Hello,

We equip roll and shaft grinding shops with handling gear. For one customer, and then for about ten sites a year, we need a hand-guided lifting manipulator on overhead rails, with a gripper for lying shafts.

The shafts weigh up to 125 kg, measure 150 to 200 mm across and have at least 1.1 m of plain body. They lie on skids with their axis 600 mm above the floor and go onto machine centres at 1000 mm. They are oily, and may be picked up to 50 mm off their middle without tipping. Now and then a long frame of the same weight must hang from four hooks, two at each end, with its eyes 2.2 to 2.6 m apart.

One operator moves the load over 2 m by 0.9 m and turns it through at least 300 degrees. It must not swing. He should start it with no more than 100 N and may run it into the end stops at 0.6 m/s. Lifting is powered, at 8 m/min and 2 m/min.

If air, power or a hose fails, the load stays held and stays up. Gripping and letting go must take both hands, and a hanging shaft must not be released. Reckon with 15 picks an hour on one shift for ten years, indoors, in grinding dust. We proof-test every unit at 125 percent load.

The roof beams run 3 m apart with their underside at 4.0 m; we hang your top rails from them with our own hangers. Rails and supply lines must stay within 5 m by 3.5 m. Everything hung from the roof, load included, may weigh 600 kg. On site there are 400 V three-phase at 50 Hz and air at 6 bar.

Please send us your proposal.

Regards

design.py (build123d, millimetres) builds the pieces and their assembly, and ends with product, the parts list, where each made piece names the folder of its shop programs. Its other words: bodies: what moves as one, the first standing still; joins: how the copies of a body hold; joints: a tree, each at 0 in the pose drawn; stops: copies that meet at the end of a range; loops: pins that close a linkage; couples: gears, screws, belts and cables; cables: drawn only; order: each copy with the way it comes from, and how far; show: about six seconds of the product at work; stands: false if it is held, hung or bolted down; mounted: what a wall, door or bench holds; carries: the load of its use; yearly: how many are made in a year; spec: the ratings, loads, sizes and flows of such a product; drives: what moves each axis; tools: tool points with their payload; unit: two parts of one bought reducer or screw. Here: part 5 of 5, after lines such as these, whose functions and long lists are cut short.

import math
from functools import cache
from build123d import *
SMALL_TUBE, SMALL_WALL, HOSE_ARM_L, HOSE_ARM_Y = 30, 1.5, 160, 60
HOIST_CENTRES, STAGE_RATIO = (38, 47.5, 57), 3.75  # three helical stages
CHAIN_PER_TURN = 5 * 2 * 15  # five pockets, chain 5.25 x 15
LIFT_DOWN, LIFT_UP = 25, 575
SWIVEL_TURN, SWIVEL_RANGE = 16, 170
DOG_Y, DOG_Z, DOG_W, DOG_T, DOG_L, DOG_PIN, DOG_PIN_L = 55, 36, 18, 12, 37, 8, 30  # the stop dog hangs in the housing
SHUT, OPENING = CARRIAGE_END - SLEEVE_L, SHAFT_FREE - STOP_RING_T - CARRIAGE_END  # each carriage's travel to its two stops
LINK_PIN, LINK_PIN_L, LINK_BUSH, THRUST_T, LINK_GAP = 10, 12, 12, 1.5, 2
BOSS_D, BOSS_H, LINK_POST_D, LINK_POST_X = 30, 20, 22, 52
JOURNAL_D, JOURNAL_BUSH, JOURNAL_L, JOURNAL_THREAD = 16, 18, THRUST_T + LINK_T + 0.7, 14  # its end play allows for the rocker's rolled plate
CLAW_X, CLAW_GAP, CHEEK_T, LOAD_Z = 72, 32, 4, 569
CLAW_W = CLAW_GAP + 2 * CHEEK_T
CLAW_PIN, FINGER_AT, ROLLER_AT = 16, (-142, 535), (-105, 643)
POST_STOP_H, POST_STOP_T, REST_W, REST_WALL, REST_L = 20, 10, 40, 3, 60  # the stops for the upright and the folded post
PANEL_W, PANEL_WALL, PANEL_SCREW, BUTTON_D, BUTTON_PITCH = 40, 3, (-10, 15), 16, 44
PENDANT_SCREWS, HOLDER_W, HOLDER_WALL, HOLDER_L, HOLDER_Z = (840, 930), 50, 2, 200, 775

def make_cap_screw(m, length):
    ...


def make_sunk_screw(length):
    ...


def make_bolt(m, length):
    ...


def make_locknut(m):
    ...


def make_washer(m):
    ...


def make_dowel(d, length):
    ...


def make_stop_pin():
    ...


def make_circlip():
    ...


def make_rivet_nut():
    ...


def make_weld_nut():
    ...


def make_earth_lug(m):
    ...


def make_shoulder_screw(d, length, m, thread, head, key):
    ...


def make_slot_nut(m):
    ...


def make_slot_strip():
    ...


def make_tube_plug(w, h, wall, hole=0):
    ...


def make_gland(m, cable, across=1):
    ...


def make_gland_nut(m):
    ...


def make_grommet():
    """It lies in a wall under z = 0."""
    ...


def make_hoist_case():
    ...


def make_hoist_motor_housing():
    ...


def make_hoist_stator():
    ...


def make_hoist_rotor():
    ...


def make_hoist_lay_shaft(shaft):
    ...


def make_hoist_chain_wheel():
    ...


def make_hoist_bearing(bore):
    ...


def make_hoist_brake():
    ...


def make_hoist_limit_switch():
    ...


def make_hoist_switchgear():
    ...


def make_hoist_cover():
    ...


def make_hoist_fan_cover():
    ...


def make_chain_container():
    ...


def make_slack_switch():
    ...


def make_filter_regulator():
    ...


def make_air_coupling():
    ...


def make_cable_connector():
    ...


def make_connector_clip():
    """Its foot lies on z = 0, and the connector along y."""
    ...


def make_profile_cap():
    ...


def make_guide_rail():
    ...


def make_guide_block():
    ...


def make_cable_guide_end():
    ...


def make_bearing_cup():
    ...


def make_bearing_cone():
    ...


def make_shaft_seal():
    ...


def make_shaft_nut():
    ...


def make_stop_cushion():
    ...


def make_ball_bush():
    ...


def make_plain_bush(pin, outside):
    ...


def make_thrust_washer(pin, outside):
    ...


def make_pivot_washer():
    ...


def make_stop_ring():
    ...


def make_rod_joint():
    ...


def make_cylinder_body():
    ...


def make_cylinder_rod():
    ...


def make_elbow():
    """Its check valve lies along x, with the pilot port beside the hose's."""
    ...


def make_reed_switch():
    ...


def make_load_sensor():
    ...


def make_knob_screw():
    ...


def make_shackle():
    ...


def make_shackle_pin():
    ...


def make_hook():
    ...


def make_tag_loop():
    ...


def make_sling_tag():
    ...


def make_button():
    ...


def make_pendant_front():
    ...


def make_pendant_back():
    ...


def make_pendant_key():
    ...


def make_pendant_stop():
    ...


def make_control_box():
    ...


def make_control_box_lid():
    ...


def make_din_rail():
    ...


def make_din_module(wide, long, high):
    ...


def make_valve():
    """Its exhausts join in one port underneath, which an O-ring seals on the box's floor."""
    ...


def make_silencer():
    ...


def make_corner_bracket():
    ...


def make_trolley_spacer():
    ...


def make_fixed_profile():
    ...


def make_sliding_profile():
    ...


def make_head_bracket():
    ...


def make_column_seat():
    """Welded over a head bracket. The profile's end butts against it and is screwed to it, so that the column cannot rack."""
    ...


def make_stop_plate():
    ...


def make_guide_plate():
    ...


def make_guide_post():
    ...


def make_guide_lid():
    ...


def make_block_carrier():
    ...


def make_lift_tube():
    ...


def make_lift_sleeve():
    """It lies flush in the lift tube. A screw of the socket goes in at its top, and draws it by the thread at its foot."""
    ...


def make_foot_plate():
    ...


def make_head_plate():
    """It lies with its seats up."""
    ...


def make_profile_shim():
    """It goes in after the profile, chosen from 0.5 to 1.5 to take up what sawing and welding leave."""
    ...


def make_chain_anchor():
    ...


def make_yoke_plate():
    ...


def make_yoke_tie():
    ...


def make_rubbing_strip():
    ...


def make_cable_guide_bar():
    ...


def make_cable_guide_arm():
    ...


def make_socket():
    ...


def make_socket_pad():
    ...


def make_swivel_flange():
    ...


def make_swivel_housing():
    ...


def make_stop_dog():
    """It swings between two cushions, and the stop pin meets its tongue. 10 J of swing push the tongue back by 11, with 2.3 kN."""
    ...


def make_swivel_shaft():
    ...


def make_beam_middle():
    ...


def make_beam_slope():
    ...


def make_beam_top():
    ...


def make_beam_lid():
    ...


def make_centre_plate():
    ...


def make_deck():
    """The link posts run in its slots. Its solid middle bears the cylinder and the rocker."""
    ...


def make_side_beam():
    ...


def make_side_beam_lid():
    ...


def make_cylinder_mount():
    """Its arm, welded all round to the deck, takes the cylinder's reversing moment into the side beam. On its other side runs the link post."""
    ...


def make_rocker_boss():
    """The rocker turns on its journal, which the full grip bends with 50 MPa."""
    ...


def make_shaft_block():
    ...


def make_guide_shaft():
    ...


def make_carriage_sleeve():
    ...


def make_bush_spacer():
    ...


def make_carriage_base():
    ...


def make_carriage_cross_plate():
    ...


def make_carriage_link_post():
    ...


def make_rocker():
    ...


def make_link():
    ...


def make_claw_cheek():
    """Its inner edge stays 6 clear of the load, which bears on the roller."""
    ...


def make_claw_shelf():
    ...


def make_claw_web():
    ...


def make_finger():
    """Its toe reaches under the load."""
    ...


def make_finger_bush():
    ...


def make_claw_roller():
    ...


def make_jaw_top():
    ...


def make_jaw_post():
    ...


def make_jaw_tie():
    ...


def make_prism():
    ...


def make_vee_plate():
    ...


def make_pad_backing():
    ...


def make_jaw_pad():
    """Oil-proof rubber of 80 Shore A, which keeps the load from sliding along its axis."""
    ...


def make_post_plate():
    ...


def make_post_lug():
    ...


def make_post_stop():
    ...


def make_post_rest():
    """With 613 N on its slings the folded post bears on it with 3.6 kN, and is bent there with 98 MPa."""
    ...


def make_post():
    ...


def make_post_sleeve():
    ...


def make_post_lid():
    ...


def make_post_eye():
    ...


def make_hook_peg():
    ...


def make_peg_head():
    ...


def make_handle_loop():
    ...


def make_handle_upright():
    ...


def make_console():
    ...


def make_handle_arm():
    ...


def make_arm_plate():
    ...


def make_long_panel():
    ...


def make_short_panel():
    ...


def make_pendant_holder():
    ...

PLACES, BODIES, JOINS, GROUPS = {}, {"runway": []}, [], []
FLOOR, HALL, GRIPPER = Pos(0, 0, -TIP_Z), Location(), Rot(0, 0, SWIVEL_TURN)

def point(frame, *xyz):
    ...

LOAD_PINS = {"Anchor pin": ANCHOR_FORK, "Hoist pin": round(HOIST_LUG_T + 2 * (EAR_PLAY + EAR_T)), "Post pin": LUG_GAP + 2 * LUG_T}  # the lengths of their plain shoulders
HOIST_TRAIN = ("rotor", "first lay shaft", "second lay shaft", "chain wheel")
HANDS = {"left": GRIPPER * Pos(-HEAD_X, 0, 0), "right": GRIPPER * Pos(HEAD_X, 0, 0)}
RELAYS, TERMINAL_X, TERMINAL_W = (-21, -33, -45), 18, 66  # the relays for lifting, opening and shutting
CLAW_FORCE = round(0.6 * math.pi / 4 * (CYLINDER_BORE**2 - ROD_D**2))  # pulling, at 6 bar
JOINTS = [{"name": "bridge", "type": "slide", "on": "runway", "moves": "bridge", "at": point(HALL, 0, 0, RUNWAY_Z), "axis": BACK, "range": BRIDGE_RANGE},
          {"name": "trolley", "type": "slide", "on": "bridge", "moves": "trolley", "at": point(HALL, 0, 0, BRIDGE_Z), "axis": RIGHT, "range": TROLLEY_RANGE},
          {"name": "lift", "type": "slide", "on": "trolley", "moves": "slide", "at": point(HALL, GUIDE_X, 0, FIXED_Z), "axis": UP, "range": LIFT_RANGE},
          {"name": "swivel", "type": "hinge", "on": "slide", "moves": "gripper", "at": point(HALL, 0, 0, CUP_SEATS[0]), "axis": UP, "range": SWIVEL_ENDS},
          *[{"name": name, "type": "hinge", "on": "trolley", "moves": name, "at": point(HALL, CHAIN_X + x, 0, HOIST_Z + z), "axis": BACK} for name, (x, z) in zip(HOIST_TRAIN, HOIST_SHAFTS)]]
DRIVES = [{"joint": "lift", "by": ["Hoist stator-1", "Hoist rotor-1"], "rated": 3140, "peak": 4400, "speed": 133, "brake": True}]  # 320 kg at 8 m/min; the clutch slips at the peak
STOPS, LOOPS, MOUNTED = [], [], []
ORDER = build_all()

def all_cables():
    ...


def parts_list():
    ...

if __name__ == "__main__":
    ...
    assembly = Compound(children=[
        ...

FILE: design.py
        *[place * make_tube_plug(SMALL_TUBE, SMALL_TUBE, SMALL_WALL) for place in PLACES["Hose arm plug"]],  # Hose arm plug
        *[place * make_earth_lug(6) for place in PLACES["Earth lug"]],  # Earth lug
        *[place * make_locknut(6) for place in PLACES["Locknut M6"]],  # Locknut M6
        *[place * make_corner_bracket() for place in PLACES["Corner bracket"]],  # Corner bracket
        *[place * make_bolt(8, 20) for place in PLACES["Bolt M8x20"]],  # Bolt M8x20
        *[place * make_locknut(8) for place in PLACES["Locknut M8"]],  # Locknut M8
        *[place * make_filter_regulator() for place in PLACES["Filter regulator"]],  # Filter regulator
        *[place * make_cap_screw(5, 12) for place in PLACES["Cap screw M5x12"]],  # Cap screw M5x12
        *[place * make_guide_plate() for place in PLACES["Guide plate"]],  # Guide plate
        *[place * make_guide_post() for place in PLACES["Guide post"]],  # Guide post
        *[place * make_guide_lid() for place in PLACES["Guide lid"]],  # Guide lid
        *[place * make_fixed_profile() for place in PLACES["Fixed profile"]],  # Fixed profile
        *[place * make_slot_nut(8) for place in PLACES["Slot nut M8"]],  # Slot nut M8
        *[place * make_profile_cap() for place in PLACES["Profile cap"]],  # Profile cap
        *[place * make_cap_screw(8, 16) for place in PLACES["Cap screw M8x16"]],  # Cap screw M8x16
        *[place * make_stop_plate() for place in PLACES["Stop plate"]],  # Stop plate
        *[place * make_washer(8) for place in PLACES["Washer M8"]],  # Washer M8
        *[place * make_head_bracket() for place in PLACES["Head bracket"]],  # Head bracket
        *[place * make_column_seat() for place in PLACES["Column seat"]],  # Column seat
        *[place * make_cable_guide_bar() for place in PLACES["Cable guide bar"]],  # Cable guide bar
        *[place * make_bolt(8, 16) for place in PLACES["Bolt M8x16"]],  # Bolt M8x16
        *[place * make_cable_guide_end() for place in PLACES["Cable guide end"]],  # Cable guide end
        *[place * make_cap_screw(5, 10) for place in PLACES["Cap screw M5x10"]],  # Cap screw M5x10
        *[place * make_connector_clip() for place in PLACES["Connector clip"]],  # Connector clip
        *[place * make_bolt(10, 100) for place in PLACES["Bolt M10x100"]],  # Bolt M10x100
        *[place * make_hoist_case() for place in PLACES["Hoist case"]],  # Hoist case
        *[place * make_hoist_motor_housing() for place in PLACES["Hoist motor housing"]],  # Hoist motor housing
        *[place * make_hoist_stator() for place in PLACES["Hoist stator"]],  # Hoist stator
        *[place * make_hoist_fan_cover() for place in PLACES["Hoist fan cover"]],  # Hoist fan cover
        *[place * make_hoist_brake() for place in PLACES["Hoist brake"]],  # Hoist brake
        *[place * make_hoist_limit_switch() for place in PLACES["Hoist limit switch"]],  # Hoist limit switch
        *[place * make_hoist_switchgear() for place in PLACES["Hoist switchgear"]],  # Hoist switchgear
        *[place * make_hoist_cover() for place in PLACES["Hoist cover"]],  # Hoist cover
        *[place * make_hoist_rotor() for place in PLACES["Hoist rotor"]],  # Hoist rotor
        *[place * make_hoist_lay_shaft(1) for place in PLACES["Hoist first lay shaft"]],  # Hoist first lay shaft
        *[place * make_hoist_lay_shaft(2) for place in PLACES["Hoist second lay shaft"]],  # Hoist second lay shaft
        *[place * make_hoist_chain_wheel() for place in PLACES["Hoist chain wheel"]],  # Hoist chain wheel
        *[place * make_hoist_bearing(12) for place in PLACES["Hoist shaft bearing"]],  # Hoist shaft bearing
        *[place * make_hoist_bearing(20) for place in PLACES["Hoist wheel bearing"]],  # Hoist wheel bearing
        *[place * make_shoulder_screw(12, LOAD_PINS["Hoist pin"], 10, 16, 18, 6) for place in PLACES["Hoist pin"]],  # Hoist pin
        *[place * make_washer(10) for place in PLACES["Washer M10"]],  # Washer M10
        *[place * make_locknut(12) for place in PLACES["Locknut M12"]],  # Locknut M12
        *[place * make_chain_container() for place in PLACES["Chain container"]],  # Chain container
        *[place * make_lift_tube() for place in PLACES["Lift tube"]],  # Lift tube
        *[place * make_head_plate() for place in PLACES["Head plate"]],  # Head plate
        *[place * make_foot_plate() for place in PLACES["Foot plate"]],  # Foot plate
        *[place * make_lift_sleeve() for place in PLACES["Lift sleeve"]],  # Lift sleeve
        *[place * make_sliding_profile() for place in PLACES["Sliding profile"]],  # Sliding profile
        *[place * make_slot_nut(5) for place in PLACES["Slot nut M5"]],  # Slot nut M5
        *[place * make_slot_strip() for place in PLACES["Slot strip"]],  # Slot strip
        *[place * make_guide_rail() for place in PLACES["Guide rail"]],  # Guide rail
        *[place * make_cap_screw(5, 20) for place in PLACES["Cap screw M5x20"]],  # Cap screw M5x20
        *[place * make_guide_block() for place in PLACES["Guide block"]],  # Guide block
        *[place * make_block_carrier() for place in PLACES["Block carrier"]],  # Block carrier
        *[place * make_cap_screw(5, 25) for place in PLACES["Cap screw M5x25"]],  # Cap screw M5x25
        *[place * make_profile_shim() for place in PLACES["Profile shim"]],  # Profile shim
        *[place * make_cap_screw(12, 35) for place in PLACES["Cap screw M12x35"]],  # Cap screw M12x35
        *[place * make_yoke_tie() for place in PLACES["Yoke tie"]],  # Yoke tie
        *[place * make_yoke_plate() for place in PLACES["Yoke plate"]],  # Yoke plate
        *[place * make_cable_guide_arm() for place in PLACES["Cable guide arm"]],  # Cable guide arm
        *[place * make_rubbing_strip() for place in PLACES["Rubbing strip"]],  # Rubbing strip
        *[place * make_sunk_screw(16) for place in PLACES["Sunk screw M5x16"]],  # Sunk screw M5x16
        *[place * make_gland(20, 8) for place in PLACES["Hose gland"]],  # Hose gland
        *[place * make_chain_anchor() for place in PLACES["Chain anchor"]],  # Chain anchor
        *[place * make_cap_screw(10, 25) for place in PLACES["Cap screw M10x25"]],  # Cap screw M10x25
        *[place * make_slack_switch() for place in PLACES["Slack chain switch"]],  # Slack chain switch
        *[place * make_shoulder_screw(12, LOAD_PINS["Anchor pin"], 10, 16, 18, 6) for place in PLACES["Anchor pin"]],  # Anchor pin
        *[place * make_cap_screw(8, 20) for place in PLACES["Cap screw M8x20"]],  # Cap screw M8x20
        *[place * make_trolley_spacer() for place in PLACES["Trolley spacer"]],  # Trolley spacer
        *[place * make_washer(12) for place in PLACES["Washer M12"]],  # Washer M12
        *[place * make_bolt(12, 140) for place in PLACES["Bolt M12x140"]],  # Bolt M12x140
        *[place * make_air_coupling() for place in PLACES["Air coupling"]],  # Air coupling
        *[place * make_centre_plate() for place in PLACES["Centre plate"]],  # Centre plate
        *[place * make_beam_middle() for place in PLACES["Beam middle"]],  # Beam middle
        *[place * make_beam_slope() for place in PLACES["Beam slope"]],  # Beam slope
        *[place * make_beam_top() for place in PLACES["Beam top"]],  # Beam top
        *[place * make_beam_lid() for place in PLACES["Beam lid"]],  # Beam lid
        *[place * make_post_plate() for place in PLACES["Post plate"]],  # Post plate
        *[place * make_post_lug() for place in PLACES["Post lug"]],  # Post lug
        *[place * make_weld_nut() for place in PLACES["Weld nut"]],  # Weld nut
        *[place * make_post_stop() for place in PLACES["Post stop"]],  # Post stop
        *[place * make_post_rest() for place in PLACES["Post rest"]],  # Post rest
        *[place * make_tube_plug(REST_W, REST_W, REST_WALL) for place in PLACES["Rest plug"]],  # Rest plug
        *[place * make_deck() for place in PLACES["Deck"]],  # Deck
        *[place * make_rocker_boss() for place in PLACES["Rocker boss"]],  # Rocker boss
        *[place * make_cylinder_mount() for place in PLACES["Cylinder mount"]],  # Cylinder mount
        *[place * make_side_beam() for place in PLACES["Side beam"]],  # Side beam
        *[place * make_side_beam_lid() for place in PLACES["Side beam lid"]],  # Side beam lid
        *[place * make_handle_arm() for place in PLACES["Handle arm"]],  # Handle arm
        *[place * make_arm_plate() for place in PLACES["Arm plate"]],  # Arm plate
        *[place * make_cylinder_body() for place in PLACES["Cylinder body"]],  # Cylinder body
        *[place * make_cylinder_rod() for place in PLACES["Cylinder rod"]],  # Cylinder rod
        *[place * make_cap_screw(8, 25) for place in PLACES["Cap screw M8x25"]],  # Cap screw M8x25
        *[place * make_rod_joint() for place in PLACES["Rod joint"]],  # Rod joint
        *[place * make_elbow() for place in PLACES["Elbow"]],  # Elbow
        *[place * make_reed_switch() for place in PLACES["Reed switch"]],  # Reed switch
        *[place * make_guide_shaft() for place in PLACES["Guide shaft"]],  # Guide shaft
        *[place * make_carriage_cross_plate() for place in PLACES["Claw cross plate"]],  # Claw cross plate
        *[place * make_carriage_base() for place in PLACES["Claw base"]],  # Claw base
        *[place * make_carriage_sleeve() for place in PLACES["Claw sleeve"]],  # Claw sleeve
        *[place * make_carriage_link_post() for place in PLACES["Claw link post"]],  # Claw link post
        *[place * make_claw_cheek() for place in PLACES["Claw cheek"]],  # Claw cheek
        *[place * make_claw_web() for place in PLACES["Claw web"]],  # Claw web
        *[place * make_claw_shelf() for place in PLACES["Claw shelf"]],  # Claw shelf
        *[place * make_finger() for place in PLACES["Finger"]],  # Finger
        *[place * make_finger_bush() for place in PLACES["Finger bush"]],  # Finger bush
        *[place * make_stop_pin() for place in PLACES["Stop pin"]],  # Stop pin
        *[place * make_claw_roller() for place in PLACES["Claw roller"]],  # Claw roller
        *[place * make_shoulder_screw(CLAW_PIN, CLAW_W, 12, 18, 24, 8) for place in PLACES["Claw pin"]],  # Claw pin
        *[place * make_circlip() for place in PLACES["Circlip"]],  # Circlip
        *[place * make_ball_bush() for place in PLACES["Ball bush"]],  # Ball bush
        *[place * make_bush_spacer() for place in PLACES["Bush spacer"]],  # Bush spacer
        *[place * make_plain_bush(LINK_PIN, LINK_BUSH) for place in PLACES["Link bush"]],  # Link bush
        *[place * make_stop_ring() for place in PLACES["Stop ring"]],  # Stop ring
        *[place * make_shaft_block() for place in PLACES["Shaft block"]],  # Shaft block
        *[place * make_carriage_cross_plate() for place in PLACES["Jaw cross plate"]],  # Jaw cross plate
        *[place * make_carriage_base() for place in PLACES["Jaw base"]],  # Jaw base
        *[place * make_carriage_sleeve() for place in PLACES["Jaw sleeve"]],  # Jaw sleeve
        *[place * make_carriage_link_post() for place in PLACES["Jaw link post"]],  # Jaw link post
        *[place * make_jaw_top() for place in PLACES["Jaw top"]],  # Jaw top
        *[place * make_jaw_post() for place in PLACES["Jaw post"]],  # Jaw post
        *[place * make_jaw_tie() for place in PLACES["Jaw tie"]],  # Jaw tie
        *[place * make_prism() for place in PLACES["Prism"]],  # Prism
        *[place * make_vee_plate() for place in PLACES["Vee plate"]],  # Vee plate
        *[place * make_pad_backing() for place in PLACES["Pad backing"]],  # Pad backing
        *[place * make_cap_screw(6, 40) for place in PLACES["Cap screw M6x40"]],  # Cap screw M6x40
        *[place * make_jaw_pad() for place in PLACES["Jaw pad"]],  # Jaw pad
        *[place * make_sunk_screw(10) for place in PLACES["Sunk screw M5x10"]],  # Sunk screw M5x10
        *[place * make_cap_screw(6, 20) for place in PLACES["Cap screw M6x20"]],  # Cap screw M6x20
        *[place * make_cap_screw(10, 20) for place in PLACES["Cap screw M10x20"]],  # Cap screw M10x20
        *[place * make_thrust_washer(LINK_PIN, 20) for place in PLACES["Thrust washer"]],  # Thrust washer
        *[place * make_rocker() for place in PLACES["Rocker"]],  # Rocker
        *[place * make_thrust_washer(JOURNAL_D, BOSS_D) for place in PLACES["Rocker washer"]],  # Rocker washer
        *[place * make_plain_bush(JOURNAL_D, JOURNAL_BUSH) for place in PLACES["Rocker bush"]],  # Rocker bush
        *[place * make_pivot_washer() for place in PLACES["Pivot washer"]],  # Pivot washer
        *[place * make_link() for place in PLACES["Link"]],  # Link
        *[place * make_dowel(10, 24) for place in PLACES["Dowel 10x24"]],  # Dowel 10x24
        *[place * make_shoulder_screw(LINK_PIN, LINK_PIN_L, 8, 13, 16, 5) for place in PLACES["Link pin"]],  # Link pin
        *[place * make_control_box() for place in PLACES["Control box"]],  # Control box
        *[place * make_gland(20, 5, 2) for place in PLACES["Signal gland"]],  # Signal gland
        *[place * make_gland_nut(20) for place in PLACES["Gland nut"]],  # Gland nut
        *[place * make_grommet() for place in PLACES["Grommet"]],  # Grommet
        *[place * make_din_rail() for place in PLACES["DIN rail"]],  # DIN rail
        *[place * make_din_module(TERMINAL_W, 60, 60) for place in PLACES["Terminal block"]],  # Terminal block
        *[place * make_din_module(11.5, 60, 60) for place in PLACES["Relay"]],  # Relay
        *[place * make_valve() for place in PLACES["Valve"]],  # Valve
        *[place * make_silencer() for place in PLACES["Silencer"]],  # Silencer
        *[place * make_control_box_lid() for place in PLACES["Control box lid"]],  # Control box lid
        *[place * make_load_sensor() for place in PLACES["Load sensor"]],  # Load sensor
        *[place * make_console() for place in PLACES["Console"]],  # Console
        *[place * make_handle_upright() for place in PLACES["Handle upright"]],  # Handle upright
        *[place * make_handle_loop() for place in PLACES["Handle loop"]],  # Handle loop
        *[place * make_long_panel() for place in PLACES["Long panel"]],  # Long panel
        *[place * make_rivet_nut() for place in PLACES["Rivet nut"]],  # Rivet nut
        *[place * make_button() for place in PLACES["Red button"]],  # Red button
        *[place * make_button() for place in PLACES["Green button"]],  # Green button
        *[place * make_button() for place in PLACES["Black button"]],  # Black button
        *[place * make_tube_plug(PANEL_W, PANEL_W, PANEL_WALL, 6.5) for place in PLACES["Panel plug"]],  # Panel plug
        *[place * make_short_panel() for place in PLACES["Short panel"]],  # Short panel
        *[place * make_button() for place in PLACES["Yellow button"]],  # Yellow button
        *[place * make_pendant_holder() for place in PLACES["Pendant holder"]],  # Pendant holder
        *[place * make_tube_plug(HOLDER_W, HOLDER_W, HOLDER_WALL) for place in PLACES["Holder plug"]],  # Holder plug
        *[place * make_pendant_back() for place in PLACES["Pendant back"]],  # Pendant back
        *[place * make_pendant_front() for place in PLACES["Pendant front"]],  # Pendant front
        *[place * make_pendant_stop() for place in PLACES["Pendant stop"]],  # Pendant stop
        *[place * make_pendant_key() for place in PLACES["Pendant key"]],  # Pendant key
        *[place * make_cap_screw(5, 65) for place in PLACES["Cap screw M5x65"]],  # Cap screw M5x65
        *[place * make_swivel_housing() for place in PLACES["Swivel housing"]],  # Swivel housing
        *[place * make_stop_cushion() for place in PLACES["Stop cushion"]],  # Stop cushion
        *[place * make_stop_dog() for place in PLACES["Stop dog"]],  # Stop dog
        *[place * make_dowel(DOG_PIN, DOG_PIN_L) for place in PLACES["Dowel 8x30"]],  # Dowel 8x30
        *[place * make_swivel_shaft() for place in PLACES["Swivel shaft"]],  # Swivel shaft
        *[place * make_bearing_cup() for place in PLACES["Bearing cup"]],  # Bearing cup
        *[place * make_bearing_cone() for place in PLACES["Bearing cone"]],  # Bearing cone
        *[place * make_shaft_seal() for place in PLACES["Shaft seal"]],  # Shaft seal
        *[place * make_shaft_nut() for place in PLACES["Shaft nut"]],  # Shaft nut
        *[place * make_swivel_flange() for place in PLACES["Swivel flange"]],  # Swivel flange
        *[place * make_socket() for place in PLACES["Socket"]],  # Socket
        *[place * make_socket_pad() for place in PLACES["Socket pad"]],  # Socket pad
        *[place * make_cap_screw(8, 50) for place in PLACES["Cap screw M8x50"]],  # Cap screw M8x50
        *[place * make_post() for place in PLACES["Post"]],  # Post
        *[place * make_post_lid() for place in PLACES["Post lid"]],  # Post lid
        *[place * make_post_eye() for place in PLACES["Post eye"]],  # Post eye
        *[place * make_hook_peg() for place in PLACES["Hook peg"]],  # Hook peg
        *[place * make_peg_head() for place in PLACES["Peg head"]],  # Peg head
        *[place * make_post_sleeve() for place in PLACES["Post sleeve"]],  # Post sleeve
        *[place * make_shoulder_screw(12, LOAD_PINS["Post pin"], 10, 16, 18, 6) for place in PLACES["Post pin"]],  # Post pin
        *[place * make_knob_screw() for place in PLACES["Knob screw"]],  # Knob screw
        *[place * make_shackle() for place in PLACES["Shackle"]],  # Shackle
        *[place * make_shackle_pin() for place in PLACES["Shackle pin"]],  # Shackle pin
        *[place * make_hook() for place in PLACES["Hook"]],  # Hook
        *[place * make_tag_loop() for place in PLACES["Tag loop"]],  # Tag loop
        *[place * make_sling_tag() for place in PLACES["Sling tag"]],  # Sling tag
        *[place * make_sling_tag() for place in PLACES["Test tag"]],  # Test tag
        *[place * make_cap_screw(12, 90) for place in PLACES["Cap screw M12x90"]],  # Cap screw M12x90
        *[place * make_cable_connector() for place in PLACES["Cable connector"]],  # Cable connector
    ])

product = {
    "name": "Rail-mounted rigid lift axis with claw gripper",
    "yearly": 10,
    "pieces": parts_list(),
    "bodies": BODIES,

    # The welds are MAG fillet welds; on walls of 3 and less they are TIG, with the arc on the thicker piece.
    # Threads and the earth stud are masked for coating.
    # Every screw without a locknut gets medium thread locker, and those through the grey box's floor a sealant.
    # Bolts through sleeves and spacers: M10 to 30 N m, M12 to 50 N m. The load pins bear on their plain shoulders.
    "joins": JOINS,
    "joints": JOINTS,
    "stops": STOPS,
    "loops": LOOPS,
    "couples": [{"follows": "chain wheel", "drive": "lift", "ratio": 360 / CHAIN_PER_TURN, "cable": True},
                *[{"follows": fast, "drive": slow, "ratio": -STAGE_RATIO, "between": [f"Hoist {fast}-1", f"Hoist {slow}-1"], "unit": True} for fast, slow in zip(HOIST_TRAIN[2::-1], HOIST_TRAIN[:0:-1])]],
    "drives": DRIVES,
    # They take round loads of 150 to 200 that lie on skids: fully open, fingers and pads stand 255 apart and should lift off a set-down load without touching it; a load of 200 leaves only 5 at the toes, which is to be tried.
    "tools": [{"on": "Centre plate-1", "at": point(HALL, 0, 0, LOAD_Z), "payload_kg": 125}],
    "carries": [{"on": [f"Finger-{k}" for k in range(1, 5)], "newtons": 1230}],
    # Supply rails
    #   400 V 50 Hz, three phases and earth, 6 A from the hall: cable 4G1.5 into the right runway's cap, conductor line, collector, cable to the front
    #     bridge rail's cap, conductor line, collector, cable to the hoist's terminals.
    #   24 V, 2 A from the transformer and rectifier in the hoist's cover: control cable 18 x 0.75 to the terminals in the grey box.
    #   Air, 6 bar from the site's hose in the carriers: coupling, filter regulator, 8 hose to the valve in the grey box; exhaust by the silencer under the box.
    # Drivers and inputs
    #   Hoist motor, 0.72 kW, 2.4 A, 9 A starting: main, direction and speed contactors of 12 A in the hoist's cover.
    #   Hoist brake: its rectifier there, switched with the direction contactors. Gear limit switch: in their coil circuits, wired inside the cover;
    #     it stops the slide short of its buffers.
    #   Pendant keys for up, down, slow and fast: contactor coils, by the pendant cable and the control cable. The black buttons repeat slow up and down.
    #   Load cell at the chain's end, by its own cable to the hoist's cover. "Slack" bars lowering, "overload" (over 138 kg in the claws) bars lifting,
    #     and "set down" (under 10 kg in the claws) goes on to the grey box by the control cable.
    #   Emergency stop: one contact drops the main contactor, which cuts the motor and lets the brake fall; the other cuts the 24 V of the relays and the
    #     valve, which springs to its middle. The yellow button starts both again.
    #   Valve coils for shut and open, 1 W each: a relay each in the grey box, from the green and red buttons by the panel cable. A pendant key, 280 away,
    #     lies in series with both, so that gripping and letting go take both hands, and the claws move only while both are held.
    #     The open relay also has the "set down" contact in series: a hanging load cannot be let go.
    #   Check valves, screwed into all four cylinder ports: when the valve is in its middle or a hose fails, they stop the pistons and hold the grip.
    #   Pressure switch on the valve: reports "gripped" once 5 bar has stood across the valve's outlets for 3 s without a break, which outlasts the throttled
    #     stroke on any diameter. It then holds the shut relay in, until the open relay or the emergency stop drops it.
    #   Reed switches ("fully open") and load sensor, one cable each: the third relay allows lifting if no load is seen, or on "gripped", or with both
    #     heads fully open, so that the gripper lifts off a load that it has set down. It never bars lowering.
    # Earth: from the hall to a lug on each runway rail; by the conductor lines to a lug on the front bridge rail and on along the tie to the rear one,
    #   to the hoist's case and the frame's stud; and by the control cable to the top-hat rail's screw in the deck.
    "cables": all_cables(),
    "order": ORDER,
    "show": [{"move": {"lift": -LIFT_DOWN, "swivel": -SWIVEL_TURN, "left claws": -OPENING, "right claws": -OPENING}, "seconds": 0.8},
             {"move": {"left claws": 43, "right claws": 43}, "seconds": 1.3},
             {"move": {"lift": 500}, "seconds": 1.6},
             {"move": {"trolley": -1200, "bridge": 400, "swivel": 74}, "seconds": 1.8},
             {"move": {"lift": 100}, "seconds": 1.2},
             {"move": {"left claws": -OPENING, "right claws": -OPENING}, "seconds": 1.3}],
    "spec": {"grams": 360000,
             "volts": 400, "watts": 720,
             "work": [{"drive": f"{hand} claws", "by": "fluid", "out": f"{hand} jaws", "travel": OPENING + SHUT, "newtons": 450, "rated": CLAW_FORCE} for hand in HANDS]},
    "stands": False,
    "mounted": MOUNTED,
}
